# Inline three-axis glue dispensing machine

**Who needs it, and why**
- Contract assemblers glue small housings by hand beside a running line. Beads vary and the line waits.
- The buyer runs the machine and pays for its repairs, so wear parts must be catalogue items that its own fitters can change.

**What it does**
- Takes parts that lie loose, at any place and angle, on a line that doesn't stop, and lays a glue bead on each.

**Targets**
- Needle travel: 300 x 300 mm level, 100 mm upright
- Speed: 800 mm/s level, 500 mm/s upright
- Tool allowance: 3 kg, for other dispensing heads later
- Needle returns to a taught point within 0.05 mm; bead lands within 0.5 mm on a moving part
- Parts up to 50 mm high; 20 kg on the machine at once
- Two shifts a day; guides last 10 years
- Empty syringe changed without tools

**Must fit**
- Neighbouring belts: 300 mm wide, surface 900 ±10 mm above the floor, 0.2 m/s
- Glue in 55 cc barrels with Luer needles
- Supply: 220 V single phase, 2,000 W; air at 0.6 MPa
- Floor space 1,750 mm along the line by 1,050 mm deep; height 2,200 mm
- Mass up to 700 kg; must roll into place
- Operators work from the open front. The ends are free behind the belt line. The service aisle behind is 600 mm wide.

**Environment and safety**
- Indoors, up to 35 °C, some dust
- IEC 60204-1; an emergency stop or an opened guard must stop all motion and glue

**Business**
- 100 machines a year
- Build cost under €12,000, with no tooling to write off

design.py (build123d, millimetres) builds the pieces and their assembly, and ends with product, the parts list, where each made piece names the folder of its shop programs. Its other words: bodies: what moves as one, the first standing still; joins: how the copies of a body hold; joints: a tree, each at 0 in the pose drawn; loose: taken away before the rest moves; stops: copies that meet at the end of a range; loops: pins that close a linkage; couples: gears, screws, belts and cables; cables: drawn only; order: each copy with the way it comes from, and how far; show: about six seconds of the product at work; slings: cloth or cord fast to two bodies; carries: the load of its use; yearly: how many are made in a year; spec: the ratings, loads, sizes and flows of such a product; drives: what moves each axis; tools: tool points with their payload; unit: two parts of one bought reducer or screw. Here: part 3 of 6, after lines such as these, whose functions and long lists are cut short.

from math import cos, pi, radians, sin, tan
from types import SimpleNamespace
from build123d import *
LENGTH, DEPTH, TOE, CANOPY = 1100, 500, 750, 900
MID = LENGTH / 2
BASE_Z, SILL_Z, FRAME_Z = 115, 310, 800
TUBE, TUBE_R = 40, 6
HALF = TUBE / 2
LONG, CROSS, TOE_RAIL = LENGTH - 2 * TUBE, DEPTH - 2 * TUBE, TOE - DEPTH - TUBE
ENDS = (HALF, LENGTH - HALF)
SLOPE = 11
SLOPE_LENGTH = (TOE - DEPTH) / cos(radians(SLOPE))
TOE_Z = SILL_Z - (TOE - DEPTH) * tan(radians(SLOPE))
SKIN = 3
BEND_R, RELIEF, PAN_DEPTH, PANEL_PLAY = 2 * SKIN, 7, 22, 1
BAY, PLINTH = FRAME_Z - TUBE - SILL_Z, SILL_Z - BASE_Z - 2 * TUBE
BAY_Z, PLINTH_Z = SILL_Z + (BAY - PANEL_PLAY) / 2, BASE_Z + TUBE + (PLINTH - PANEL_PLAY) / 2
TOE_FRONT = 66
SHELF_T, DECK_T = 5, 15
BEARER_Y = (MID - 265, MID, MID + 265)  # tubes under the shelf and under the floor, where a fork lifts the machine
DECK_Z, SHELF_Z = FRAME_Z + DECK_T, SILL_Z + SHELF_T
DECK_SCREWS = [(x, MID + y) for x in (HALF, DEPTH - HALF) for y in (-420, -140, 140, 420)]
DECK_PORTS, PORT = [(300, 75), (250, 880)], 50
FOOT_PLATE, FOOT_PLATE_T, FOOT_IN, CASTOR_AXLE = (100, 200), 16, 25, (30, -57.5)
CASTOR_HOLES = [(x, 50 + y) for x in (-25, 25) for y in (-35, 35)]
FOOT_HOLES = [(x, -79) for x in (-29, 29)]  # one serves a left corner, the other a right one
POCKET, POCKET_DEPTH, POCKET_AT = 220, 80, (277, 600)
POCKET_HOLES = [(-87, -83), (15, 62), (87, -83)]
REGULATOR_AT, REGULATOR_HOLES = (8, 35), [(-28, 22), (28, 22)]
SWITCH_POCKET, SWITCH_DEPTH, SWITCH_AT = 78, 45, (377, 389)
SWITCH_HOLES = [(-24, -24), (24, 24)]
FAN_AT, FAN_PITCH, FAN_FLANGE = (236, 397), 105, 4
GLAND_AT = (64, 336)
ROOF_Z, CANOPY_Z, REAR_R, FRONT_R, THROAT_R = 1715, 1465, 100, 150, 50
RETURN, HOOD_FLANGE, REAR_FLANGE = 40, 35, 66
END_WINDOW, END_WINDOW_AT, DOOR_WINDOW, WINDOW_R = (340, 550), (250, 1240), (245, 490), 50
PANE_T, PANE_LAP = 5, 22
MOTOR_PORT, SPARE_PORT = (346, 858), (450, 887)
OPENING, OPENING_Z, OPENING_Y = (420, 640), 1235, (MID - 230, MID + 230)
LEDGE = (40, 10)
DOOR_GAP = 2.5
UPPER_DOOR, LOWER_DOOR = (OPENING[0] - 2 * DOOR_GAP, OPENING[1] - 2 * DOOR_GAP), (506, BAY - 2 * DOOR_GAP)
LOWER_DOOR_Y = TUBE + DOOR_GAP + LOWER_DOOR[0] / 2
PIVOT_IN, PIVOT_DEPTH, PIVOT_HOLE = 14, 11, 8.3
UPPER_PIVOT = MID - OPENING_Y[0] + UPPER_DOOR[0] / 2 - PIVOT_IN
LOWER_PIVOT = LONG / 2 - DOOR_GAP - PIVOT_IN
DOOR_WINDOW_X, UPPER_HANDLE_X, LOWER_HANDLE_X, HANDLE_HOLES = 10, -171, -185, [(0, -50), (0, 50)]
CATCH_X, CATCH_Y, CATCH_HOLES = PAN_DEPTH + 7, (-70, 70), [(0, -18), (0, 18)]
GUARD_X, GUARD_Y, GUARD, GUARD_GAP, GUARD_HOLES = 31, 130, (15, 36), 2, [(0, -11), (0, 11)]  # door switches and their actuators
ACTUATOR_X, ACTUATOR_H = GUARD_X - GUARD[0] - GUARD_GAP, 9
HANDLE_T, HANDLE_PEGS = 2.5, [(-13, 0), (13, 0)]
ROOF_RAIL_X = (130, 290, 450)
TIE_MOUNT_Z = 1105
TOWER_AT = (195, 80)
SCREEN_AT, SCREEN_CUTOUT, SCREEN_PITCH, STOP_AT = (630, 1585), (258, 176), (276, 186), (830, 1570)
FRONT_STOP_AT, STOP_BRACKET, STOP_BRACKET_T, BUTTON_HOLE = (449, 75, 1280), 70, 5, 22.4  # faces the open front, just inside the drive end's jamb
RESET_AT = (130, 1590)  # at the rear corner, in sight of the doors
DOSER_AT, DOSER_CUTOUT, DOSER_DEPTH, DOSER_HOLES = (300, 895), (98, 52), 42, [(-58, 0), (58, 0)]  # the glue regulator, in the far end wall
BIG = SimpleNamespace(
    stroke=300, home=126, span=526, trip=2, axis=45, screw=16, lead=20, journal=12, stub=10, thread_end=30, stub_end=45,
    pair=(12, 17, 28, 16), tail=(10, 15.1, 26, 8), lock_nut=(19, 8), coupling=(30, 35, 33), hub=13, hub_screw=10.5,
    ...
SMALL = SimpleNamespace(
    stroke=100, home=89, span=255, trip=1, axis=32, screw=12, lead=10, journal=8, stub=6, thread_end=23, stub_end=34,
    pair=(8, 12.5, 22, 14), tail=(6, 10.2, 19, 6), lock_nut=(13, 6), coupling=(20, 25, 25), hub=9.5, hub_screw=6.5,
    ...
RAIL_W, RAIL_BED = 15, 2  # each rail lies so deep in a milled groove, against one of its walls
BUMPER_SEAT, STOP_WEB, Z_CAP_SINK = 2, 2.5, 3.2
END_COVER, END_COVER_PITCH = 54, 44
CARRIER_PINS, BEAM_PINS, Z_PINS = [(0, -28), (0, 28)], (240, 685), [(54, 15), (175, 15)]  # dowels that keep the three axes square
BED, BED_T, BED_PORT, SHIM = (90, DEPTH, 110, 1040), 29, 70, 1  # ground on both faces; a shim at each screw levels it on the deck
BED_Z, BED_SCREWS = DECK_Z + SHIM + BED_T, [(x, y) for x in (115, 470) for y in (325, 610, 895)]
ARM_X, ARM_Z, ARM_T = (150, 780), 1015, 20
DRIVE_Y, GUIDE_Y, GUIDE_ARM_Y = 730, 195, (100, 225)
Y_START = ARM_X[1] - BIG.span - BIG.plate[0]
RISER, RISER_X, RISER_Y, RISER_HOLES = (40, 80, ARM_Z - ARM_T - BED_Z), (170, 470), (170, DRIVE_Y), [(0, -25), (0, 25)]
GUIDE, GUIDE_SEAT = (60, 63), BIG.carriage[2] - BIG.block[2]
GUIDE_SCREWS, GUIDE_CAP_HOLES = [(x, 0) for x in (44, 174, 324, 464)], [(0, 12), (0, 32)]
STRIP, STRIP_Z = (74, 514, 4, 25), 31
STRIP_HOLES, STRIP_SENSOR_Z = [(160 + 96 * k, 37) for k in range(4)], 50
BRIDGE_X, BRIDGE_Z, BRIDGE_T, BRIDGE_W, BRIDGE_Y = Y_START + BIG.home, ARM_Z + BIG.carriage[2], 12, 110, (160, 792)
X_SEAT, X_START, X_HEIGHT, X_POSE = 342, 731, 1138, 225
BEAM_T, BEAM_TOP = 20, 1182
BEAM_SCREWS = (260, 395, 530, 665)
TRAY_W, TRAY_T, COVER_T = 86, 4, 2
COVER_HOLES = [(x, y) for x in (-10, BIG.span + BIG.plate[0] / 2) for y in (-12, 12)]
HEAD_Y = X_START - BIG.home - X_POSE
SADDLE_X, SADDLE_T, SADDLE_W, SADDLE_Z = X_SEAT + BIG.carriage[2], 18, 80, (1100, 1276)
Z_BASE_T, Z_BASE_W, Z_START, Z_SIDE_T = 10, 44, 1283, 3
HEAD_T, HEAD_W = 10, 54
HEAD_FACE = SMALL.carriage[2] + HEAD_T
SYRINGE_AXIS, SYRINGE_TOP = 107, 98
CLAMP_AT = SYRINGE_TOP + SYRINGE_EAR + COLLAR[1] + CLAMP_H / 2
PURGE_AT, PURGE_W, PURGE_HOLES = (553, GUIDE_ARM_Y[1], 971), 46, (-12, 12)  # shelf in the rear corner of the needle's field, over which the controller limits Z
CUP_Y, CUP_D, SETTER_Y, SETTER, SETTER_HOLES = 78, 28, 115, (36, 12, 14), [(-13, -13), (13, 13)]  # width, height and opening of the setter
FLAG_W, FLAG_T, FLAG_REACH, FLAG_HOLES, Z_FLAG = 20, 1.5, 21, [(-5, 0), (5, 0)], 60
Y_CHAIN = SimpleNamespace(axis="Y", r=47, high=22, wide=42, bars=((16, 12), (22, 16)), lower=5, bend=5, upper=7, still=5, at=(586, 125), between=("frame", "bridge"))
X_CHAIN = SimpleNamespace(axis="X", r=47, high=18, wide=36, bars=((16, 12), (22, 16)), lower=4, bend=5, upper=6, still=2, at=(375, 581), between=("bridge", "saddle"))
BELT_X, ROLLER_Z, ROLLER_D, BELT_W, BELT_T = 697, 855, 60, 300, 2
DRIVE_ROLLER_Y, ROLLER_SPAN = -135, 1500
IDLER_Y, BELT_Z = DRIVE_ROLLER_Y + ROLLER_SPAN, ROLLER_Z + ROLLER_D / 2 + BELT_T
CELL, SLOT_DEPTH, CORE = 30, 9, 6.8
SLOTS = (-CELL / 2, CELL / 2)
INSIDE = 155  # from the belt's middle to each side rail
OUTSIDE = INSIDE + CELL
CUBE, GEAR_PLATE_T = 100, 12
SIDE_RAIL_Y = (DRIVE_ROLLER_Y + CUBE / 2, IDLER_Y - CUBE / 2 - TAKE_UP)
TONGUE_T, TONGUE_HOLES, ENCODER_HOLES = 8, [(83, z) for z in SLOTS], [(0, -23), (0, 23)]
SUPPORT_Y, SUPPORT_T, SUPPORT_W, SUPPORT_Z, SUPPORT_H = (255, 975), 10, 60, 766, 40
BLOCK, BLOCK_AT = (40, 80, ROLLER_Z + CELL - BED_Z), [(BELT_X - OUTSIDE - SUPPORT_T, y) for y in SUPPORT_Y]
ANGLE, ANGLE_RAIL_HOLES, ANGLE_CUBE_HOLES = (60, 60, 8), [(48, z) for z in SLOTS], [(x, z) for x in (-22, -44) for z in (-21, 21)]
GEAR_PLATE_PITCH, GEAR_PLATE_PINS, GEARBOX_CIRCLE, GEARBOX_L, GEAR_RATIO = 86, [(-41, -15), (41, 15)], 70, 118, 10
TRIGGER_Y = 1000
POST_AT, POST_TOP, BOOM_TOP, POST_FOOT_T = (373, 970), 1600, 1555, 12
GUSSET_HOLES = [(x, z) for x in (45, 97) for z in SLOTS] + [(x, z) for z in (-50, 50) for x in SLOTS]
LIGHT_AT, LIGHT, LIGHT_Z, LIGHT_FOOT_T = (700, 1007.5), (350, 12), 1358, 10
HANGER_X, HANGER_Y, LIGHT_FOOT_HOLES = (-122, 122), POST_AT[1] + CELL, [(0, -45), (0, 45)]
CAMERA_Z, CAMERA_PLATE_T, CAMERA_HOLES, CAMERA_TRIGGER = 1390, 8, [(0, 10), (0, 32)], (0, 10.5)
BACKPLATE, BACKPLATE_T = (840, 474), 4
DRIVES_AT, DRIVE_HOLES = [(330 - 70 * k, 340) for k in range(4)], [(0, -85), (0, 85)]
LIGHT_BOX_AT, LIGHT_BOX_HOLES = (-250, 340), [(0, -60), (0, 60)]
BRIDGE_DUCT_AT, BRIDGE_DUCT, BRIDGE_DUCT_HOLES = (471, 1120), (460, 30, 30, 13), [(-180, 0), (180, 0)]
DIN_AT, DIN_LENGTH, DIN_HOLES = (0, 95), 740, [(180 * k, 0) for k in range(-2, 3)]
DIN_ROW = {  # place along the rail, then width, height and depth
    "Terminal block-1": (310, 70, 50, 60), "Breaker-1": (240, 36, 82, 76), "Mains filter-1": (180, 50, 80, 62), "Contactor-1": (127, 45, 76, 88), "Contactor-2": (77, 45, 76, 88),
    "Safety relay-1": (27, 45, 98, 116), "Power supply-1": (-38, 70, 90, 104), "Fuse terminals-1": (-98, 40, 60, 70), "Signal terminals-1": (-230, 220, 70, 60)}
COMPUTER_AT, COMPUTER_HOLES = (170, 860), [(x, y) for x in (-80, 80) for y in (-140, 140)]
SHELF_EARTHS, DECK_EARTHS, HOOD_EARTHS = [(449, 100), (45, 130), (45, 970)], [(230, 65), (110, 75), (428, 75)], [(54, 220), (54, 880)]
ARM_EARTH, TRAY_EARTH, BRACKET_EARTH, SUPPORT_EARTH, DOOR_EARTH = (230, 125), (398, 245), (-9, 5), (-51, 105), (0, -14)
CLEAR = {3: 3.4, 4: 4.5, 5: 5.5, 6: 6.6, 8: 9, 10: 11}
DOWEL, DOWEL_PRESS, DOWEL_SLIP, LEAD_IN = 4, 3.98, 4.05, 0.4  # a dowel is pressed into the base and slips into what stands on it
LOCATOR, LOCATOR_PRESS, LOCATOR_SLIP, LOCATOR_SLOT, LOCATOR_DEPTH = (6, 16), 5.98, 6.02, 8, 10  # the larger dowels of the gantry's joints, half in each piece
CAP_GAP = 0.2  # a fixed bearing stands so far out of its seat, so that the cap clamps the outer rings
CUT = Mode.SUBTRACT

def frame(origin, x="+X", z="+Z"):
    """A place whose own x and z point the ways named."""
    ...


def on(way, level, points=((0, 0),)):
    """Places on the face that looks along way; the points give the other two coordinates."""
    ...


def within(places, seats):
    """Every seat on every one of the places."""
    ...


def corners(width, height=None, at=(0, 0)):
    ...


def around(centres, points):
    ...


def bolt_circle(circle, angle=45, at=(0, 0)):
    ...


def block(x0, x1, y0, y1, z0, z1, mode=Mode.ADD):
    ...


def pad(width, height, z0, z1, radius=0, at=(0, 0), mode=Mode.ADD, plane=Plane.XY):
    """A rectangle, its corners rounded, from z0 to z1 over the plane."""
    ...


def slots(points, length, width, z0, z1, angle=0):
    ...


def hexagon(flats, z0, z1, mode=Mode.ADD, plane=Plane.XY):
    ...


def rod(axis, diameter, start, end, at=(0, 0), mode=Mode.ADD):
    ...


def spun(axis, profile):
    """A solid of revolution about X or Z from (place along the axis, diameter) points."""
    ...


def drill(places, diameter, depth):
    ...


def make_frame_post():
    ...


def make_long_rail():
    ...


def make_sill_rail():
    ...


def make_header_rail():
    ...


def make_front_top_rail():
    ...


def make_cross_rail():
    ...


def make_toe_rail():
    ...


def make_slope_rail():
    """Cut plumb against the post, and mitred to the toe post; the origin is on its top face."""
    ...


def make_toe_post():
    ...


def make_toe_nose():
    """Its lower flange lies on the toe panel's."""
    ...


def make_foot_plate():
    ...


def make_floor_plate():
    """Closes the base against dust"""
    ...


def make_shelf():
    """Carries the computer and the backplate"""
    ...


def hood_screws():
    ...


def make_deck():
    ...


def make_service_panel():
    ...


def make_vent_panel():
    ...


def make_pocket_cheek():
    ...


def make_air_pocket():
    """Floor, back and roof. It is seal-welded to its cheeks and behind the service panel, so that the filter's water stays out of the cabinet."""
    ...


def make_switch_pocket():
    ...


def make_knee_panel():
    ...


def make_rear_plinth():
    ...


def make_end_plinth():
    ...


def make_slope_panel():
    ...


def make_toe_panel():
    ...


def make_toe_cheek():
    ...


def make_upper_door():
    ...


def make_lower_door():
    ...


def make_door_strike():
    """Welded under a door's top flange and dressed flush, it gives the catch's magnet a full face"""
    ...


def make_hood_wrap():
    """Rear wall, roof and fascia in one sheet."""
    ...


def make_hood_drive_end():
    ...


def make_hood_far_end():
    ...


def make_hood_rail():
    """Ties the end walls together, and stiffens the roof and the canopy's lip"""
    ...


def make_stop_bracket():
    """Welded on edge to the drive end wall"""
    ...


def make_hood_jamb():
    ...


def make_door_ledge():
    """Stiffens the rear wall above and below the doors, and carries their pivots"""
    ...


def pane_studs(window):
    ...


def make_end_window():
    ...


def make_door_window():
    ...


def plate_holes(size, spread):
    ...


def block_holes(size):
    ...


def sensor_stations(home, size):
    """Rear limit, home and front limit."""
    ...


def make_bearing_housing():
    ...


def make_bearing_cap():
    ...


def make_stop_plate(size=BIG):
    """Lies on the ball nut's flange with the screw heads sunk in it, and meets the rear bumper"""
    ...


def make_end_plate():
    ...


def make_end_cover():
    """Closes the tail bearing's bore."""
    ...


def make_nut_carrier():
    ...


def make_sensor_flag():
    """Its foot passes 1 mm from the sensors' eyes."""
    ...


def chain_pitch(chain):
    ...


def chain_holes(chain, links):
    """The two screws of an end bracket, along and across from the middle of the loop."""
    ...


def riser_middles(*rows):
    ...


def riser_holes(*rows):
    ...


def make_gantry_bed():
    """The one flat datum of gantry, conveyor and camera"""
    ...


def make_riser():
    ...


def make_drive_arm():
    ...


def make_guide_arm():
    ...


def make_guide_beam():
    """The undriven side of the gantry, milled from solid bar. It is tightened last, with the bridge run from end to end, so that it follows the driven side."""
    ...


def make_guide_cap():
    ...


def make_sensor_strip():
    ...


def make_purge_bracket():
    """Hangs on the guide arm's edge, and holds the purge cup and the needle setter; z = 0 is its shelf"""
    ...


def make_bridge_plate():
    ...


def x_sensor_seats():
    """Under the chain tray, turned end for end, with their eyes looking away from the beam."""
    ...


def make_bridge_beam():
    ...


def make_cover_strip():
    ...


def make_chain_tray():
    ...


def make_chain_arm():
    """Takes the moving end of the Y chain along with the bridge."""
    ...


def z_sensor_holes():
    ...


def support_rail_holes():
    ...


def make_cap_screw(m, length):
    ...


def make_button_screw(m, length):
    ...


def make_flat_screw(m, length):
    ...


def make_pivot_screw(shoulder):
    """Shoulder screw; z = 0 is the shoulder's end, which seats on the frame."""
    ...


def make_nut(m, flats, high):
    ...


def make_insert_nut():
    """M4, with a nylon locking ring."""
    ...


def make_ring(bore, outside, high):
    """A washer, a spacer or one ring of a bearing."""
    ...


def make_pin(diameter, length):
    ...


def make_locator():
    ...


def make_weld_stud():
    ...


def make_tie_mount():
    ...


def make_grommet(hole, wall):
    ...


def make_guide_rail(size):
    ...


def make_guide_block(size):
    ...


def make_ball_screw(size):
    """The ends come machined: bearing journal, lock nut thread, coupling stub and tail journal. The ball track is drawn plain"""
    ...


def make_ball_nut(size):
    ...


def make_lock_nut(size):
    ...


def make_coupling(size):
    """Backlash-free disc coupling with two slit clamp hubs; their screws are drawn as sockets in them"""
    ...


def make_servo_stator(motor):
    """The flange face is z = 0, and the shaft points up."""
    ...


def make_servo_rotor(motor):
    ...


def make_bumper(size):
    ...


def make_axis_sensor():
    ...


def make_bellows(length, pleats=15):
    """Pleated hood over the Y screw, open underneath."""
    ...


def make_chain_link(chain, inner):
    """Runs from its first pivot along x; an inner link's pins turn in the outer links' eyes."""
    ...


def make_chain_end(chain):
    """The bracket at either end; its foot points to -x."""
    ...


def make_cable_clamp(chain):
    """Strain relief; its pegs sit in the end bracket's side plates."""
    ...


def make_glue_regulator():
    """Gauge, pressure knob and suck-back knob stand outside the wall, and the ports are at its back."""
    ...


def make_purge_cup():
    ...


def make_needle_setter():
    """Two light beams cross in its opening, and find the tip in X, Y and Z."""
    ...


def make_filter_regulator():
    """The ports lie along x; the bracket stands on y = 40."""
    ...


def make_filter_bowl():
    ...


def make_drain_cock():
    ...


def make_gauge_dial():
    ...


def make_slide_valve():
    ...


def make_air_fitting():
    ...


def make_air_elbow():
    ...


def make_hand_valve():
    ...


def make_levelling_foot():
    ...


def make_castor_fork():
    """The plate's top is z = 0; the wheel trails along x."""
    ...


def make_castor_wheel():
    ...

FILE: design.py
def make_door_handle():
    with BuildPart() as part:
        pad(40, 110, 0, HANDLE_T, 3)
        pad(29, 87, -16, 0, 2)
        pad(26, 84, -14.5, HANDLE_T, 2, mode=CUT)
        block(-13, -6, -42, 42, 0.5, HANDLE_T)  # finger lip
        drill(on("+Z", HANDLE_T, HANDLE_HOLES), CLEAR[3], HANDLE_T)
        drill(on("+Z", HANDLE_T, around(HANDLE_HOLES, HANDLE_PEGS)), 3.5, HANDLE_T)
    return part.part


def make_handle_cap():
    """Covers a handle's screw."""
    with BuildPart() as part:
        pad(40, 12, 0, 3.5, 3)
        fillet(part.faces().sort_by(Axis.Z)[-1].edges(), 2)
        drill(on("-Z", 0), 7, 2.2)
        for peg in HANDLE_PEGS:
            rod("Z", 3.5, -2.2, 0, peg)
    return part.part


def make_guard_block(high):
    """A door switch or its actuator."""
    with BuildPart() as part:
        pad(*GUARD, 0, high, 2)
        drill(on("+Z", high, GUARD_HOLES), CLEAR[3], high)
    return part.part


def make_door_catch():
    with BuildPart() as part:
        pad(14, 46, 0, 3)
        pad(14, 26, 3, 14)
        drill(on("+Z", 3, CATCH_HOLES), CLEAR[4], 3)
    return part.part


def make_tower_base():
    """Threaded stem, folding knuckle and buzzer housing; z = 0 is the roof."""
    with BuildPart() as part:
        spun("Z", [(-12, 0), (-12, 16), (0, 16), (0, 40), (4, 40), (6, 28), (26, 28), (28, 22), (88, 22), (90, 42), (94, 46), (146, 46), (146, 0)])
        rod("Y", 42, -16, 16, (0, 56))
        drill(on("-Y", -16, [(0, 56)]) + on("+Y", 16, [(0, 56)]), 12, 3)
        with BuildSketch(Plane.XZ.offset(11.5)):  # the seam of the knuckle's cover
            with Locations((0, 56)):
                Circle(22)
                Circle(20, mode=CUT)
        extrude(amount=0.8, mode=CUT)
        drill(on("-Z", -12), 9, 30)
    return part.part


def make_knuckle_screw():
    """Only its head is drawn"""
    with BuildPart() as part:
        spun("Z", [(0, 0), (0, 10), (2, 10), (3, 7), (3, 0)])
        hexagon(4, 1, 3, CUT)
    return part.part


def make_tower_lens():
    with BuildPart() as part:
        rod("Z", 46, 0, 42)
    return part.part


def make_tower_cap():
    with BuildPart() as part:
        rod("Z", 46, 0, 9)
        fillet(part.edges().sort_by(Axis.Z)[-1], 4)
    return part.part


def make_fan_guard():
    with BuildPart() as part:
        with Locations((0, 0, 3)):
            for k in range(7):
                Torus(22 + 6 * k, 0.8)
        rod("Z", 32, 1.5, 4)
        with BuildSketch():
            for angle in (45, -45):
                Rectangle(FAN_PITCH / cos(radians(45)), 2, rotation=angle)
            with Locations(corners(FAN_PITCH)):
                Circle(4.5)
                Circle(CLEAR[4] / 2, mode=CUT)
        extrude(amount=2.5)
    return part.part


def make_fan_frame():
    with BuildPart() as part:
        pad(120, 120, -FAN_FLANGE, 0, 6)
        pad(120, 120, -38, FAN_FLANGE - 38, 6)
        rod("Z", 119, -38, 0)
        drill(on("+Z", 0), 115, 38)
        pad(118, 6, -38, -35)
        pad(6, 118, -38, -35)
        rod("Z", 46, -38, -33)
        drill(on("+Z", 0, corners(FAN_PITCH)), CLEAR[4], 38)
    return part.part


def make_fan_impeller():
    with BuildPart() as part:
        rod("Z", 46, -33, -4)
        with Locations([Rot(Z=360 * k / 7) * Pos(36, 0, -18) * Rot(X=40) for k in range(7)]):
            Box(36, 28, 1.5)
    return part.part


def make_isolator_body():
    with BuildPart() as part:
        pad(60, 60, -55, 0, 3)
        drill(on("+Z", 0, SWITCH_HOLES), 4, 10)
        pad(6.1, 6.1, -14, 0, mode=CUT)
    return part.part


def make_isolator_plate():
    with BuildPart() as part:
        pad(66, 66, 0, 3, 4)
        drill(on("+Z", 3), 10, 3)
        drill(on("+Z", 3, SWITCH_HOLES), CLEAR[4], 3)
    return part.part


def make_isolator_knob():
    with BuildPart() as part:
        spun("Z", [(3, 0), (3, 58), (16, 56), (18, 52), (18, 0)])
        pad(12, 60, 16, 36, 4, (0, -4))
        spun("Z", [(-2, 0), (-2, 11.5), (0, 11.5), (0, 10), (3, 10), (3, 0)])
        pad(6, 6, -14, 0)
    return part.part


def make_gland():
    with BuildPart() as part:
        spun("Z", [(-8, 0), (-8, 16), (0, 16), (3.5, 15.2), (5.5, 15.2), (5.5, 21.2), (19, 21.2), (25, 15.2), (25, 0)])
        hexagon(19, 0, 3.5)
        drill(on("-Z", -8), 10, 33)
    return part.part


def make_mains_plug():
    with BuildPart() as part:
        pad(40, 34, 0, 24, 8, (20, 0))
        for y, z in ((-8, 7), (8, 7), (0, 18)):
            block(40, 58, y - 0.8, y + 0.8, z - 3, z + 3)
    return part.part


def make_touch_screen():
    with BuildPart() as part:
        pad(290, 200, 0, 5, 6)
        pad(SCREEN_CUTOUT[0] - 2, SCREEN_CUTOUT[1] - 2, -34, 0, 2)
        pad(222, 130, 4.5, 5, mode=CUT)
        drill(on("+Z", 5, corners(*SCREEN_PITCH)), CLEAR[3], 5)
    return part.part


def make_stop_button():
    with BuildPart() as part:
        spun("Z", [(-45, 0), (-45, 20), (-14, 20), (-14, 22), (0, 22), (0, 30), (8, 30), (8, 20), (18, 20), (18, 40), (26, 40), (31, 28), (32, 0)])
    return part.part


def make_reset_button():
    with BuildPart() as part:
        spun("Z", [(-45, 0), (-45, 20), (-14, 20), (-14, 22), (0, 22), (0, 30), (10, 29), (10, 24), (8, 24), (8, 0)])
    return part.part


# ================================================================ bought: vision and controls
def light_holes():
    return around([(x, HANGER_Y - LIGHT_AT[1]) for x in HANGER_X], LIGHT_FOOT_HOLES)


def make_panel_light():
    with BuildPart() as part:
        pad(LIGHT[0], LIGHT[0], -LIGHT[1], 0, 4)
        drill(on("+Z", 0), 50, LIGHT[1])
        drill(on("+Z", 0, light_holes()), 5, 11)
    return part.part


def make_camera():
    with BuildPart() as part:
        pad(29, 29, 0, 42, 2)
        pad(16, 14, 42, 54)
        rod("Z", 6, 42, 54, CAMERA_TRIGGER)
        drill(on("-Z", 0), 25.4, 5)  # C-mount
        drill(on("-Y", -14.5, CAMERA_HOLES), 3, 5)
    return part.part


def make_lens():
    with BuildPart() as part:
        spun("Z", [(4, 0), (4, 25.4), (0, 25.4), (0, 28), (-8, 28), (-8, 30), (-16, 30), (-16, 28), (-22, 28), (-22, 30), (-38, 30), (-38, 25), (-35, 24), (-35, 0)])
    return part.part


def make_servo_drive():
    with BuildPart() as part:
        pad(50, 184, 0, 2, 3)
        pad(50, 156, 2, 130, 2)
        for k in range(5):
            block(19, 25, -78, 78, 15 + 20 * k, 27 + 20 * k, CUT)  # cooling fins
        pad(14, 70, 130, 140, at=(-12, -38))  # mains and motor terminals
        pad(14, 70, 130, 140, at=(10, 30))  # encoder and command plugs
        drill(on("+Z", 2, DRIVE_HOLES), CLEAR[4], 2)
    return part.part


def make_light_controller():
    with BuildPart() as part:
        pad(70, 134, 0, 2, 3)
        pad(70, 104, 2, 90, 3)
        rod("Z", 16, 90, 102, (0, 25))
        drill(on("+Z", 2, LIGHT_BOX_HOLES), CLEAR[4], 2)
    return part.part


def make_wiring_duct(size, holes):
    """Drawn without its snap-on lid"""
    long, wide, high, pitch = size
    with BuildPart() as part:
        pad(long, wide, 0, high)
        pad(long, wide - 3, 2, high, mode=CUT)
        with BuildSketch(Plane.XY.offset(5)):
            with GridLocations(pitch, 0, long // pitch, 1):
                Rectangle(0.55 * pitch, wide)
        extrude(amount=high, mode=CUT)
        slots(holes, 10, CLEAR[4], 0, 2)
    return part.part


def make_din_rail():
    """Top-hat rail, 35 x 7.5 to EN 60715."""
    with BuildPart() as part:
        pad(DIN_LENGTH, 27, 0, 7.5)
        pad(DIN_LENGTH, 35, 6.5, 7.5)
        pad(DIN_LENGTH, 25, 1, 7.5, mode=CUT)
        slots(DIN_HOLES, 12, CLEAR[4], 0, 1)
    return part.part


def make_din_unit(name):
    """A case that clips over the rail's lips, with a terminal step above and below."""
    _, wide, high, deep = DIN_ROW[name]
    with BuildPart() as part:
        pad(wide, high, 4, deep - 18)
        pad(wide, high / 2, deep - 18, deep)
        pad(wide, 35, 6.5, 7.5, mode=CUT)
        pad(wide, 34, 4, 6.5, mode=CUT)
    return part.part


def make_computer():
    with BuildPart() as part:
        pad(200, 300, 0, 2, 4)
        pad(220, 260, 2, 110, 4)
        with BuildSketch(Plane.XY.offset(110)):
            with GridLocations(16, 0, 13, 1):
                Rectangle(8, 260)
        extrude(amount=-12, mode=CUT)
        drill(on("+Z", 2, COMPUTER_HOLES), CLEAR[4], 2)
    return part.part


# ================================================================ places
def placed(shape, places):
    return [place * shape for place in places]


def drive_end(x, z, depth=0):
    return frame((x, depth, z), "+X", "-Y")


def far_end(x, z):
    return frame((x, LENGTH, z), "-X", "+Y")


def rear(y, z):
    return frame((0, y, z), "-Y", "-X")


def axial(size, along, way="+X"):
    """A place on an axis's screw."""
    return frame((along, 0, size.axis), "+Y", way)


def spots(points, z=0):
    return [Pos(*point, z) for point in points]


def astride(joints):
    """Dowels that stand half way through the joints."""
    return placed(make_locator(), within(joints, [Pos(Z=-LOCATOR[1] / 2)]))


def on_flange(size):
    """From a carrier's middle to the outer face of its ball nut's flange."""
    return Pos(-size.carriage[0] / 2 - size.flange[2], 0, size.axis)


def bumper_seats(size):
    return [axial(size, CAP_GAP + size.cap[1] - BUMPER_SEAT), axial(size, size.span + BUMPER_SEAT, "-X")]


def chain_pins(chain, travel=0):
    """A cable chain's pivots, from the middle of its loop as drawn; the loop rolls on by about half of the axis's travel."""
    def track(along):
        bent = min(max(along, 0), pi * chain.r)
        return Vector(loop + chain.r * sin(bent / chain.r) - abs(along - bent), 0, -chain.r * cos(bent / chain.r))
    pitch, loop = chain_pitch(chain), travel / 2
    for _ in range(3):
        along = -chain.lower * pitch - loop
        pins = [track(along)]
        while len(pins) <= chain.lower + chain.bend + chain.upper:
            while (short := pitch - (track(along) - pins[-1]).length) > 1e-6:
                along += short
            pins.append(track(along))
        loop += (travel - chain.upper * pitch - pins[-1].X) / 2
    return pins


def chain_slopes(chain, travel=0):
    pins = chain_pins(chain, travel)
    return [(b - a).get_angle(Vector(1, 0, 0)) for a, b in zip(pins, pins[1:])]


FLIP, TURN = Rot(X=180), Rot(Z=180)
LOW, SILL, HIGH = BASE_Z + HALF, SILL_Z - HALF, FRAME_Z - HALF
SLOPE_TOP = Pos(DEPTH, 0, SILL_Z) * Rot(Y=SLOPE)
FEET = [(x, y) for x in (FOOT_IN, TOE - FOOT_IN) for y in (FOOT_IN, LENGTH - FOOT_IN)]
FOOT_PLATES = [Pos(x + FOOT_HOLES[x < DEPTH][0], y, BASE_Z) * Rot(Z=180 * (y > MID)) * Pos(0, -FOOT_HOLES[0][1]) for x, y in FEET]
CASTORS = [plate * Pos(0, 50, -FOOT_PLATE_T) * Rot(Z=swivel) for plate, swivel in zip(FOOT_PLATES, (0, 0, 180, 0))]
UPPER_DOORS = [rear(OPENING_Y[0], OPENING_Z), rear(OPENING_Y[1], OPENING_Z) * TURN]
LOWER_DOORS = [rear(LOWER_DOOR_Y, SILL_Z + BAY / 2), rear(LENGTH - LOWER_DOOR_Y, SILL_Z + BAY / 2) * TURN]
HANDLES = within(UPPER_DOORS, [Pos(UPPER_HANDLE_X, 0)]) + within(LOWER_DOORS, [Pos(LOWER_HANDLE_X, 0)])
UPPER_PIVOTS, LOWER_PIVOTS = ([(PIVOT_DEPTH, MID + side * reach) for side in (-1, 1)] for reach in (UPPER_PIVOT, LOWER_PIVOT))
LEDGE_Z, LINTEL_Z = OPENING_Z - OPENING[1] / 2, OPENING_Z + OPENING[1] / 2
FOOT_PIVOTS = on("+Z", LEDGE_Z, UPPER_PIVOTS) + on("+Z", SILL_Z, LOWER_PIVOTS)
HEAD_PIVOTS = on("-Z", LINTEL_Z, UPPER_PIVOTS) + on("-Z", SILL_Z + BAY, LOWER_PIVOTS)
CATCHES = [Pos(CATCH_X, MID + y, z) * FLIP for z in (LINTEL_Z, SILL_Z + BAY) for y in CATCH_Y]
GUARDS = [Pos(GUARD_X, MID + y, z) * FLIP for z in (LINTEL_Z, SILL_Z + BAY) for y in (-GUARD_Y, GUARD_Y)]
ACTUATORS = within(GUARDS, [Pos(ACTUATOR_X - GUARD_X, 0, DOOR_GAP + SKIN)])
FAR_STOP, FRONT_STOP, RESET, DOSER = far_end(*STOP_AT), frame(FRONT_STOP_AT, "+Y", "+X"), far_end(*RESET_AT), far_end(*DOSER_AT)
AIR_POCKET = drive_end(*POCKET_AT, SKIN + POCKET_DEPTH) * FLIP
DOOR_PANES, END_PANES = within(UPPER_DOORS, [Pos(DOOR_WINDOW_X, 0)]), [drive_end(*END_WINDOW_AT), far_end(*END_WINDOW_AT)]
STUDS = within(DOOR_PANES, on("-Z", -SKIN, pane_studs(DOOR_WINDOW))) + within(END_PANES, on("-Z", -SKIN, pane_studs(END_WINDOW)))
TOWER, FAN, ISOLATOR = Pos(*TOWER_AT, ROOF_Z), drive_end(*FAN_AT), drive_end(*SWITCH_AT, SWITCH_DEPTH)
REGULATOR = Pos(POCKET_AT[0] + REGULATOR_AT[0], POCKET_DEPTH / 2, POCKET_AT[1] + REGULATOR_AT[1])
HAND_VALVE, MAINS_PLUG = (273, -17, 227), (160, 260, 0)

Y_AXIS, GUIDE_AXIS = Pos(Y_START, DRIVE_Y, ARM_Z), Pos(Y_START, GUIDE_Y, ARM_Z)
X_AXIS = frame((X_SEAT, X_START, X_HEIGHT), "-Y", "+X")
Z_AXIS = frame((SADDLE_X + SADDLE_T + Z_BASE_T, HEAD_Y, Z_START), "-Z", "+X")
AXES, Z_RAIL = [Y_AXIS, X_AXIS], Z_AXIS * Pos(Z=-RAIL_BED)
RAILS = [*within(AXES, [Pos(Z=-RAIL_BED)]), GUIDE_AXIS * Pos(Z=GUIDE_SEAT)]
END_COVERS, SETTER_SEAT = within(AXES, [axial(BIG, BIG.span + BIG.plate[0])]), Pos(PURGE_AT) * Pos(Y=SETTER_Y)
CARRIERS, Z_CARRIER = [Y_AXIS * Pos(X=BIG.home), X_AXIS * Pos(X=BIG.home + X_POSE)], Z_AXIS * Pos(X=SMALL.home)
MOTORS = [Y_AXIS * axial(BIG, -BIG.housing[0]) * TURN, X_AXIS * axial(BIG, -BIG.housing[0])]
Z_MOTOR = Z_AXIS * axial(SMALL, -SMALL.housing[0])
BRIDGE, SADDLE = Pos(BRIDGE_X, 0, BRIDGE_Z), Pos(SADDLE_X, HEAD_Y, X_HEIGHT)
Z_OUTSIDE = Z_BASE_W / 2 + Z_SIDE_T
SENSORS = (within([GUIDE_AXIS], on("-Y", -GUIDE[0] / 2 - STRIP[2], [(x, STRIP_SENSOR_Z) for x in sensor_stations(BIG.home, BIG)]))
           + within([Pos(X_SEAT, 0, BEAM_TOP)], x_sensor_seats()) + within([Z_AXIS], on("-Y", -Z_OUTSIDE, z_sensor_holes())))
FLAGS = [BRIDGE * drive_end(0, BRIDGE_T / 2, BRIDGE_Y[0]), CARRIERS[1] * drive_end(0, 30, -BIG.carriage[1] / 2), Z_AXIS * drive_end(Z_FLAG, HEAD_FACE - HEAD_T / 2, -HEAD_W / 2)]
CLAMP, SYRINGE = Z_AXIS * Pos(CLAMP_AT, 0, SYRINGE_AXIS), Z_AXIS * Pos(SYRINGE_TOP, 0, SYRINGE_AXIS)
Y_LOOP = Pos(*Y_CHAIN.at, ARM_Z + Y_CHAIN.high / 2 + Y_CHAIN.r)
X_LOOP = Pos(*X_CHAIN.at, BEAM_TOP + TRAY_T + X_CHAIN.high / 2 + X_CHAIN.r) * Rot(Z=90)
Y_LINKS, X_LINKS = (within([loop], [Pos(pin) * Rot(Y=-slope) for pin, slope in zip(chain_pins(chain), chain_slopes(chain))]) for loop, chain in ((Y_LOOP, Y_CHAIN), (X_LOOP, X_CHAIN)))
Y_ENDS, X_ENDS = ([loop * Pos(chain_pins(chain)[k]) for k in (0, -1)] for loop, chain in ((Y_LOOP, Y_CHAIN), (X_LOOP, X_CHAIN)))
CHAIN_SCREWS = [place for ends, chain in ((Y_ENDS, Y_CHAIN), (X_ENDS, X_CHAIN)) for place in within(ends, spots(chain_holes(chain, 0), 2 - chain.high / 2))]

CONVEYOR = Pos(BELT_X, 0, ROLLER_Z)
DRIVE, IDLER = CONVEYOR * Pos(Y=DRIVE_ROLLER_Y), CONVEYOR * Pos(Y=IDLER_Y)
ROLLER_BLOCKS = [DRIVE * frame((INSIDE, 0, 0), "+Y", "+X"), IDLER * frame((INSIDE, 0, 0), "-Y", "+X"), IDLER * frame((-INSIDE, 0, 0), "-Y", "-X")]
ROLLER_BEARINGS = ROLLER_BLOCKS + within([DRIVE], on("-X", -INSIDE))
HOUSING, GEAR_PLATE = DRIVE * Pos(X=-INSIDE), DRIVE * Pos(X=-INSIDE - CUBE)
GEARBOX = GEAR_PLATE * frame((0, 0, 0), "+Y", "+X")
BELT_SERVO = GEARBOX * Pos(Z=-GEARBOX_L) * Rot(Z=90)
CORNER = CONVEYOR * frame((-OUTSIDE, SIDE_RAIL_Y[0], 0), "+Y")
ENCODER = ROLLER_BLOCKS[2] * Pos(Z=CELL + TONGUE_T)
TRIGGER = CONVEYOR * frame((-INSIDE - CELL / 2, TRIGGER_Y, CELL), "+Y")
LYING = {"keyboard": Pos(630, 985, BELT_Z), "mouse": Pos(756, 1160, BELT_Z)}  # put down on the belt, and taken off before it runs
SUPPORTS = [Pos(BELT_X + OUTSIDE, y, SUPPORT_Z) for y in SUPPORT_Y] + [Pos(BELT_X - OUTSIDE, y, SUPPORT_Z) * TURN for y in SUPPORT_Y]
TONGUE_NUTS = within(ROLLER_BLOCKS, spots(TONGUE_HOLES, CELL)) + within([CORNER], on("+Y", 0, ANGLE_RAIL_HOLES))
SUPPORT_BLOCKS = spots(BLOCK_AT, BED_Z)
SUPPORT_NUTS = within(SUPPORTS, on("+X", 0, support_rail_holes()))

GUSSETS = [Pos(*POST_AT, BOOM_TOP - CELL) * Rot(X=turn) * Pos(Y=-CELL / 2) for turn in (0, 180)]

GUSSET_NUTS = within(GUSSETS, [drive_end(x, z) * Rot(Z=90 * (x < CELL)) for x, z in GUSSET_HOLES])
BOOM_NUTS = on("+Y", POST_AT[1] + CELL / 2, [(LIGHT_AT[0] + x, BOOM_TOP - CELL + z) for x in (*HANGER_X, 0) for z in SLOTS])
LIGHT_FEET = [Pos(LIGHT_AT[0] + x, HANGER_Y, LIGHT_Z) for x in HANGER_X]
CAMERA, CAMERA_PLATE = Pos(*LIGHT_AT, CAMERA_Z), frame((LIGHT_AT[0], POST_AT[1] + CELL / 2, CAMERA_Z), "-X", "+Y")
PANEL = frame((DEPTH - TUBE - BACKPLATE_T, MID, SHELF_Z), "-Y", "-X")
DIN = PANEL * Pos(*DIN_AT)
ON_RAIL = {name: DIN * Pos(X=sizes[0]) for name, sizes in DIN_ROW.items()}
BEAM_BACK = frame((X_SEAT - BEAM_T, *BRIDGE_DUCT_AT), "-Y", "-X")
STUD_BONDS = {
    **{f"{row} door {k}": leaf * on("-X", size[0] / 2 - SKIN, [DOOR_EARTH])[0]
       for row, leaves, size in (("upper", UPPER_DOORS, UPPER_DOOR), ("lower", LOWER_DOORS, LOWER_DOOR)) for k, leaf in enumerate(leaves, 1)},
    **{f"hood {k}": frame((*spot, DECK_Z + SKIN), "+Y") for k, spot in enumerate(HOOD_EARTHS, 1)}}
SCREW_BONDS = {
    **{f"shelf {k}": frame((*spot, SHELF_Z), "+Y") for k, spot in enumerate(SHELF_EARTHS)}, **{f"deck {k}": Pos(*spot, DECK_Z) for k, spot in enumerate(DECK_EARTHS)},
    "gantry": Pos(*ARM_EARTH, ARM_Z), "bridge": frame((*TRAY_EARTH, BEAM_TOP + TRAY_T), "+Y"),
    "saddle": Pos(SADDLE_X, HEAD_Y) * frame((*BRACKET_EARTH, SADDLE_Z[1] + TRAY_T), "+Y"), "conveyor": SUPPORTS[2] * on("+X", SUPPORT_T, [SUPPORT_EARTH])[0]}
BONDS = STUD_BONDS | SCREW_BONDS
TOWER_RUN, CORNER_RUN, LINTEL_RUN, DECK_RUN, SETTER_RUN = DEPTH - 28, LENGTH - 25, LINTEL_Z + 35, (60, LENGTH - 60), 380  # where the clipped leads run
CLIPS = {
    "Deck-1": [frame((DECK_RUN[0], 830, FRAME_Z), "+Y", "-Z"), frame((DEPTH / 2, DECK_RUN[1], FRAME_Z), "+X", "-Z")],
    "Gantry bed-1": [frame((DOSER_AT[0], y, BED_Z), "+Y") for y in (300, 560, 820)],
    "Guide arm-1": [frame((SETTER_RUN, RISER_Y[0], ARM_Z - ARM_T), "+Y", "-Z")],
    "Camera post-1": [frame((POST_AT[0] - CELL, POST_AT[1], z), "+Z", "-X") for z in (950, 1250, 1550)],
    "Camera boom-1": spots([(x, POST_AT[1]) for x in (525, 760)], BOOM_TOP),
    "Hood drive end-1": [frame((TOWER_RUN, SKIN, z), "+Z", "+Y") for z in (1000, 1300, 1600)],
    "Hood wrap-1": on("+X", SKIN, [(750, LINTEL_RUN), (1000, LINTEL_RUN)]) + [frame((SKIN, CORNER_RUN, z), "+Z", "+X") for z in (1000, 1300)]}

if __name__ == "__main__":
    assembly = Compound(children=[
        *placed(make_frame_post(), spots([(x, y) for x in (HALF, DEPTH - HALF) for y in ENDS], BASE_Z)),  # Frame post
        *placed(make_long_rail(), [Pos(HALF, MID, LOW), Pos(DEPTH - HALF, MID, LOW), Pos(TOE - HALF, MID, LOW), Pos(DEPTH - HALF, MID, SILL)]),  # Long rail
        Pos(HALF, MID, SILL) * make_sill_rail(),  # Sill rail-1
        Pos(HALF, MID, HIGH) * make_header_rail(),  # Header rail-1
        Pos(DEPTH - HALF, MID, HIGH) * make_front_top_rail(),  # Front top rail-1
        *placed(make_cross_rail(), [Pos(DEPTH / 2, y, z) for z in (LOW, SILL, HIGH) for y in ENDS] + [Pos(DEPTH / 2, y, z) for z in (LOW, SILL) for y in BEARER_Y]),  # Cross rail
        *placed(make_toe_rail(), [Pos(DEPTH + TOE_RAIL / 2, y, LOW) for y in ENDS + BEARER_Y]),  # Toe rail
        *placed(make_toe_post(), [Pos(TOE - HALF, y, BASE_Z) for y in ENDS]),  # Toe post
        *placed(make_slope_rail(), [SLOPE_TOP * Pos(Y=y) for y in ENDS]),  # Slope rail
        Pos(TOE, MID, TOE_Z) * make_toe_nose(),  # Toe nose-1
        *placed(make_foot_plate(), FOOT_PLATES),  # Foot plate
        Pos(TOE / 2, MID, BASE_Z + TUBE) * make_floor_plate(),  # Floor plate-1
        Pos(Z=SILL_Z) * make_shelf(),  # Shelf-1
        drive_end(DEPTH / 2, BAY_Z) * make_service_panel(),  # Service panel-1
        far_end(DEPTH / 2, BAY_Z) * make_vent_panel(),  # Vent panel-1
        AIR_POCKET * make_air_pocket(),  # Air pocket-1
        *placed(make_pocket_cheek(), [AIR_POCKET * Pos(X=side * (POCKET + SKIN) / 2) for side in (-1, 1)]),  # Pocket cheek
        drive_end(*SWITCH_AT, SKIN + SWITCH_DEPTH) * FLIP * make_switch_pocket(),  # Switch pocket-1
        frame((DEPTH, MID, BAY_Z), "+Y", "+X") * make_knee_panel(),  # Knee panel-1
        rear(MID, PLINTH_Z) * make_rear_plinth(),  # Rear plinth-1
        *placed(make_end_plinth(), [drive_end(DEPTH / 2, PLINTH_Z), far_end(DEPTH / 2, PLINTH_Z)]),  # End plinth
        SLOPE_TOP * Pos(SLOPE_LENGTH - TUBE - TOE_RAIL / 2, MID) * make_slope_panel(),  # Slope panel-1
        frame((TOE, MID, BASE_Z + TUBE + TOE_FRONT / 2), "+Y", "+X") * make_toe_panel(),  # Toe panel-1
        *placed(make_toe_cheek(), [Pos(DEPTH + PANEL_PLAY, y, BASE_Z + TUBE) for y in (TUBE_R, LENGTH - TUBE_R)]),  # Toe cheek
        Pos(Z=DECK_Z) * make_deck(),  # Deck-1
        *placed(make_flat_screw(6, 25), spots(DECK_SCREWS, DECK_Z - 0.15)),  # Deck screw
        *placed(make_grommet(PORT, DECK_T), spots(DECK_PORTS, DECK_Z)),  # Deck grommet
        *placed(make_levelling_foot(), spots(FEET)),  # Levelling foot
        *placed(make_pin(80, 6), spots(FEET)),  # Foot pad
        *placed(make_nut(16, 24, 8), on("-Z", BASE_Z - FOOT_PLATE_T, FEET)),  # Foot lock nut
        *placed(make_castor_fork(), CASTORS),  # Castor fork
        *placed(make_castor_wheel(), CASTORS),  # Castor wheel
        *placed(make_cap_screw(8, 14), within(FOOT_PLATES, on("-Z", -FOOT_PLATE_T - 4, CASTOR_HOLES))),  # Castor screw

        Pos(Z=DECK_Z) * make_hood_wrap(),  # Hood wrap-1
        Pos(Z=DECK_Z) * make_hood_drive_end(),  # Hood drive end-1
        Pos(0, LENGTH, DECK_Z) * make_hood_far_end(),  # Hood far end-1
        *placed(make_hood_jamb(), [Pos(DEPTH, y, DECK_Z) for y in (SKIN, LENGTH - RETURN)]),  # Hood jamb
        *placed(make_door_ledge(), [Pos(0, MID, z) for z in (LEDGE_Z - LEDGE[1], LINTEL_Z)]),  # Door ledge
        *placed(make_hood_rail(), [*(Pos(x, MID, ROOF_Z - SKIN - HALF) for x in ROOF_RAIL_X), Pos(CANOPY - SKIN - HALF, MID, CANOPY_Z + SKIN + HALF)]),  # Hood rail
        FRONT_STOP * make_stop_bracket(),  # Stop bracket-1
        frame((DEPTH, HALF, TIE_MOUNT_Z), "+Y", "+X") * make_tie_mount(),  # Tie mount-1
        *placed(make_cap_screw(6, 12), spots(hood_screws(), DECK_Z + SKIN)),  # Hood screw
        *placed(make_upper_door(), UPPER_DOORS),  # Upper door
        *placed(make_lower_door(), LOWER_DOORS),  # Lower door
        *placed(make_door_handle(), HANDLES),  # Door handle
        *placed(make_button_screw(3, 6), within(HANDLES, spots(HANDLE_HOLES, HANDLE_T))),  # Handle screw
        *placed(make_handle_cap(), within(HANDLES, spots(HANDLE_HOLES, HANDLE_T))),  # Handle cap
        *placed(make_pivot_screw(6), FOOT_PIVOTS),  # Foot pivot screw
        *placed(make_pivot_screw(10), HEAD_PIVOTS),  # Head pivot screw
        *placed(make_ring(8.2, 14, DOOR_GAP), FOOT_PIVOTS),  # Pivot washer
        *placed(make_door_strike(), [Pos(PAN_DEPTH, MID + y, z - DOOR_GAP - SKIN) for z in (LINTEL_Z, SILL_Z + BAY) for y in CATCH_Y]),  # Door strike
        *placed(make_door_catch(), CATCHES),  # Door catch
        *placed(make_button_screw(4, 10), within(CATCHES, spots(CATCH_HOLES, 3))),  # Catch screw
        *placed(make_guard_block(GUARD[0]), GUARDS),  # Door switch
        *placed(make_cap_screw(3, 20), within(GUARDS, spots(GUARD_HOLES, GUARD[0]))),  # Door switch screw
        *placed(make_guard_block(ACTUATOR_H), ACTUATORS),  # Door transponder
        *placed(make_cap_screw(3, 12), within(ACTUATORS, spots(GUARD_HOLES, ACTUATOR_H))),  # Transponder screw
        *placed(make_door_window(), DOOR_PANES),  # Door window
        *placed(make_end_window(), END_PANES),  # End window
        *placed(make_weld_stud(), STUDS),  # Window stud
        *placed(make_ring(4.3, 12, 1), within(STUDS, [Pos(Z=PANE_T)])),  # Window washer
        *placed(make_insert_nut(), within(STUDS, [Pos(Z=PANE_T + 1)])),  # Window nut
        drive_end(*MOTOR_PORT) * make_grommet(PORT, SKIN),  # Hood grommet-1
        *placed(make_grommet(20, SKIN), [drive_end(*SPARE_PORT)] + [drive_end(*hole, POCKET_DEPTH) for hole in around([POCKET_AT], POCKET_HOLES)]),  # Small grommet
        TOWER * make_tower_base(),  # Tower base-1
        TOWER * drive_end(0, 56, -13) * make_knuckle_screw(),  # Tower knuckle screw-1
        TOWER * Pos(Z=146) * make_tower_lens(),  # Tower green tier-1
        TOWER * Pos(Z=188) * make_pin(46, 4),  # Tower collar-1
        TOWER * Pos(Z=192) * make_tower_lens(),  # Tower red tier-1
        TOWER * Pos(Z=234) * make_tower_cap(),  # Tower cap-1
        *placed(make_nut(16, 22, 5), within([TOWER, drive_end(*GLAND_AT)], on("-Z", -SKIN))),  # Panel nut
        far_end(*SCREEN_AT) * make_touch_screen(),  # Touch screen-1
        *placed(make_button_screw(3, 8), within([far_end(*SCREEN_AT)], spots(corners(*SCREEN_PITCH), 5))),  # Screen screw
        *placed(make_stop_button(), [FAR_STOP, FRONT_STOP]),  # Stop button
        RESET * make_reset_button(),  # Reset button-1
        *placed(make_nut(22, 28, 6), within([FAR_STOP, RESET], on("-Z", -SKIN)) + within([FRONT_STOP], on("-Z", -STOP_BRACKET_T))),  # Button nut
        DOSER * make_glue_regulator(),  # Glue regulator-1
        *placed(make_button_screw(4, 8), within([DOSER], spots(DOSER_HOLES, 3))),  # Glue regulator screw

        FAN * make_fan_guard(),  # Fan guard-1
        FAN * Pos(Z=-SKIN) * make_fan_frame(),  # Fan frame-1
        FAN * Pos(Z=-SKIN) * make_fan_impeller(),  # Fan impeller-1
        *placed(make_button_screw(4, 16), within([FAN], spots(corners(FAN_PITCH), 2.5))),  # Fan screw
        *placed(make_insert_nut(), within([FAN], on("-Z", -SKIN - FAN_FLANGE, corners(FAN_PITCH)))),  # Fan nut
        ISOLATOR * Pos(Z=-SKIN) * make_isolator_body(),  # Isolator-1
        ISOLATOR * make_isolator_plate(),  # Isolator plate-1
        ISOLATOR * make_isolator_knob(),  # Isolator knob-1
        *placed(make_button_screw(4, 14), within([ISOLATOR], spots(SWITCH_HOLES, 3))),  # Isolator screw
        drive_end(*GLAND_AT) * make_gland(),  # Mains gland-1
        Pos(MAINS_PLUG) * make_mains_plug(),  # Mains plug-1
        REGULATOR * make_filter_regulator(),  # Filter regulator-1
        REGULATOR * make_filter_bowl(),  # Filter bowl-1
        REGULATOR * make_drain_cock(),  # Drain cock-1
        REGULATOR * Pos(Z=15) * make_ring(28, 38, 8),  # Regulator ring-1
        REGULATOR * drive_end(0, -6, -40) * make_gauge_dial(),  # Gauge dial-1
        *placed(make_button_screw(4, 12), within([REGULATOR], on("-Y", 38, REGULATOR_HOLES))),  # Regulator screw
        *placed(make_insert_nut(), within([REGULATOR], on("+Y", POCKET_DEPTH / 2 + SKIN, REGULATOR_HOLES))),  # Regulator nut
        REGULATOR * frame((-20, 0, 0), "-Y", "-X") * make_slide_valve(),  # Slide valve-1
        REGULATOR * frame((-82, 0, 0), "-Y", "-X") * make_air_elbow(),  # Air elbow-1
        REGULATOR * frame((20, 0, 0), "+Y", "+X") * make_air_fitting(),  # Air fitting-1
        Pos(HAND_VALVE) * make_hand_valve(),  # Hand valve-1

        *placed(make_ring(8.4, 30, SHIM), spots(BED_SCREWS, DECK_Z)),  # Bed shim
        Pos(Z=BED_Z - BED_T) * make_gantry_bed(),  # Gantry bed-1
        *placed(make_cap_screw(8, 40), spots(BED_SCREWS, BED_Z)),  # Bed screw
        *placed(make_riser(), spots(riser_middles(*RISER_Y), BED_Z)),  # Riser
        *astride([Pos(*middle, z) for middle in riser_middles(*RISER_Y) for z in (BED_Z, ARM_Z - ARM_T)]),  # Riser dowel
        *placed(make_cap_screw(8, 25), spots(riser_holes(*RISER_Y), ARM_Z - 8.5)),  # Riser screw
        *placed(make_flat_screw(8, 45), on("-Z", BED_Z - BED_T + 0.2, riser_holes(*RISER_Y))),  # Riser foot screw
        Y_AXIS * make_drive_arm(),  # Drive arm-1
        GUIDE_AXIS * make_guide_arm(),  # Guide arm-1
        GUIDE_AXIS * make_guide_beam(),  # Guide beam-1
        *placed(make_cap_screw(6, 30), within([GUIDE_AXIS], on("-Z", -ARM_T, GUIDE_SCREWS))),  # Guide screw
        GUIDE_AXIS * Pos(X=BIG.span) * make_guide_cap(),  # Guide cap-1
        *placed(make_cap_screw(5, 20), within([GUIDE_AXIS], on("+X", BIG.span + BIG.plate[0] - 5.5, GUIDE_CAP_HOLES))),  # Guide cap screw
        GUIDE_AXIS * Pos(Y=-GUIDE[0] / 2) * make_sensor_strip(),  # Sensor strip-1
        *placed(make_cap_screw(4, 10), within([GUIDE_AXIS], on("-Y", -GUIDE[0] / 2 - STRIP[2], STRIP_HOLES))),  # Strip screw
        Pos(PURGE_AT) * make_purge_bracket(),  # Purge bracket-1
        *placed(make_cap_screw(5, 12), on("+Y", PURGE_AT[1] + TRAY_T, [(PURGE_AT[0] + x, ARM_Z - ARM_T / 2) for x in PURGE_HOLES])),  # Purge screw
        Pos(PURGE_AT) * Pos(Y=CUP_Y) * make_purge_cup(),  # Purge cup-1
        SETTER_SEAT * make_needle_setter(),  # Needle setter-1
        *placed(make_cap_screw(3, 16), within([SETTER_SEAT], spots(SETTER_HOLES, SETTER[1]))),  # Setter screw
        *placed(make_guide_rail(BIG), RAILS),  # Guide rail
        *placed(make_cap_screw(4, 16), within(RAILS, spots(BIG.rail_holes, BIG.rail[2] - BIG.rail_sink))),  # Rail screw
        *placed(make_guide_block(BIG), within([*within(CARRIERS, [Pos(Z=-RAIL_BED)]), RAILS[2] * Pos(X=BIG.home)], [Pos(X=x) for x in BIG.blocks])),  # Guide block
        *placed(make_nut_carrier(), CARRIERS),  # Nut carrier
        *placed(make_cap_screw(5, 45), within(CARRIERS, spots(block_holes(BIG), BIG.carriage[2] - BIG.block_sink - RAIL_BED))),  # Carrier screw
        *astride(within(CARRIERS, spots(CARRIER_PINS, BIG.carriage[2]))),  # Carrier dowel
        *placed(make_ball_screw(BIG), within(AXES, [Pos(Z=BIG.axis)])),  # Ball screw
        *placed(make_ball_nut(BIG), within(CARRIERS, [Pos(-BIG.carriage[0] / 2, 0, BIG.axis)])),  # Ball nut
        *placed(make_stop_plate(), within(CARRIERS, [on_flange(BIG)])),  # Stop plate
        *placed(make_cap_screw(5, 20), within(within(CARRIERS, [on_flange(BIG)]), on("-X", -STOP_WEB, bolt_circle(BIG.nut_circle)))),  # Flange screw
        *placed(make_bearing_housing(), AXES),  # Bearing housing
        *placed(make_ring(*BIG.pair[:2], BIG.pair[3]), within(AXES, [axial(BIG, CAP_GAP, "-X")])),  # Fixed bearing inner
        *placed(make_ring(BIG.pair[1] + 0.2, *BIG.pair[2:]), within(AXES, [axial(BIG, CAP_GAP, "-X")])),  # Fixed bearing outer
        *placed(make_bearing_cap(), within(AXES, [Pos(CAP_GAP, 0, BIG.axis)])),  # Bearing cap
        *placed(make_cap_screw(4, 16), within(AXES, on("+X", CAP_GAP + BIG.cap[1], corners(BIG.cap_pitch, at=(0, BIG.axis))))),  # Cap screw
        *placed(make_lock_nut(BIG), within(AXES, [axial(BIG, CAP_GAP - BIG.pair[3], "-X")])),  # Lock nut
        *placed(make_coupling(BIG), within(AXES, [axial(BIG, -BIG.coupling[2], "-X")])),  # Coupling
        *placed(make_servo_stator(BIG.motor), MOTORS),  # Servo stator
        *placed(make_servo_rotor(BIG.motor), MOTORS),  # Servo rotor
        *placed(make_cap_screw(5, 16), within(MOTORS, on("-Z", -BIG.motor.flange, bolt_circle(BIG.motor.circle)))),  # Motor screw
        *placed(make_end_plate(), within(AXES, [Pos(X=BIG.span)])),  # End plate
        *placed(make_end_cover(), END_COVERS),  # End cover
        *placed(make_button_screw(4, 8), within(END_COVERS, spots(corners(END_COVER_PITCH), COVER_T))),  # End cover screw
        *placed(make_ring(*BIG.tail[:2], BIG.tail[3]), within(AXES, [axial(BIG, BIG.span + BUMPER_SEAT)])),  # Tail bearing inner
        *placed(make_ring(BIG.tail[1] + 0.2, *BIG.tail[2:]), within(AXES, [axial(BIG, BIG.span + BUMPER_SEAT)])),  # Tail bearing outer
        *placed(make_cap_screw(6, 30), within(AXES, on("-Z", -ARM_T, BIG.feet + plate_holes(BIG, BIG.plate_screws)))),  # Housing screw
        *placed(make_pin(DOWEL, 20), within(AXES, on("-Z", 8, BIG.pins + plate_holes(BIG, BIG.plate_pins)))),  # Dowel
        *placed(make_pin(DOWEL, 16), within([Z_AXIS], on("-Z", 7, SMALL.pins + plate_holes(SMALL, SMALL.plate_pins)))),  # Z dowel
        *placed(make_bumper(BIG), within(AXES, bumper_seats(BIG))),  # Bumper
        *placed(make_bumper(SMALL), within([Z_AXIS], bumper_seats(SMALL))),  # Z bumper
        *placed(make_axis_sensor(), SENSORS),  # Axis sensor
        *placed(make_cap_screw(3, 8), within(SENSORS, [Pos(Z=4.5)])),  # Sensor screw
        *placed(make_sensor_flag(), FLAGS),  # Sensor flag
        *placed(make_button_screw(3, 6), within(FLAGS, spots(FLAG_HOLES, FLAG_T))),  # Flag screw
        Y_AXIS * Pos(X=BIG.home + BIG.carriage[0] / 2) * make_bellows(BIG.span - BIG.home - BIG.carriage[0] / 2),  # Front bellows-1
        Y_AXIS * make_bellows(BIG.home - BIG.carriage[0] / 2, 25),  # Rear bellows-1
        *placed(make_chain_link(Y_CHAIN, True), Y_LINKS[::2]),  # Y inner link
        *placed(make_chain_link(Y_CHAIN, False), Y_LINKS[1::2]),  # Y outer link
        *placed(make_chain_end(Y_CHAIN), Y_ENDS),  # Y chain end
        *placed(make_cable_clamp(Y_CHAIN), Y_ENDS),  # Y cable clamp
        *placed(make_chain_link(X_CHAIN, True), X_LINKS[::2]),  # X inner link
        *placed(make_chain_link(X_CHAIN, False), X_LINKS[1::2]),  # X outer link
        *placed(make_chain_end(X_CHAIN), X_ENDS),  # X chain end
        *placed(make_cable_clamp(X_CHAIN), X_ENDS),  # X cable clamp
        *placed(make_button_screw(4, 8), CHAIN_SCREWS[:4]),  # Y chain screw
        *placed(make_button_screw(4, 6), CHAIN_SCREWS[4:]),  # X chain screw

        BRIDGE * make_bridge_plate(),  # Bridge plate-1
        *placed(make_cap_screw(6, 16), within([BRIDGE], spots(around([(0, DRIVE_Y)], BIG.top_holes), BRIDGE_T - 6.2))),  # Bridge drive screw
        *placed(make_cap_screw(5, 12), within([BRIDGE], spots(around([(0, GUIDE_Y)], block_holes(BIG)), BRIDGE_T - 6.2))),  # Bridge guide screw
        X_AXIS * make_bridge_beam(),  # Bridge beam-1
        *placed(make_cap_screw(6, 25), on("-Z", BRIDGE_Z, [(X_SEAT - BEAM_T / 2, y) for y in BEAM_SCREWS])),  # Beam screw
        *astride(spots([(X_SEAT - BEAM_T / 2, y) for y in BEAM_PINS], BRIDGE_Z + BRIDGE_T)),  # Beam dowel
        X_AXIS * Pos(Z=BIG.housing[2]) * make_cover_strip(),  # Cover strip-1
        Pos(X_SEAT, 0, BEAM_TOP) * make_chain_tray(),  # Chain tray-1
        *placed(make_button_screw(4, 10), within([X_AXIS], spots(COVER_HOLES, BIG.housing[2] + COVER_T)) + spots([(X_SEAT - BEAM_T / 2, y) for y in BEAM_SCREWS], BEAM_TOP + TRAY_T)),  # Cover screw, thread lock
        BRIDGE * Pos(Z=BRIDGE_T) * make_chain_arm(),  # Chain arm-1
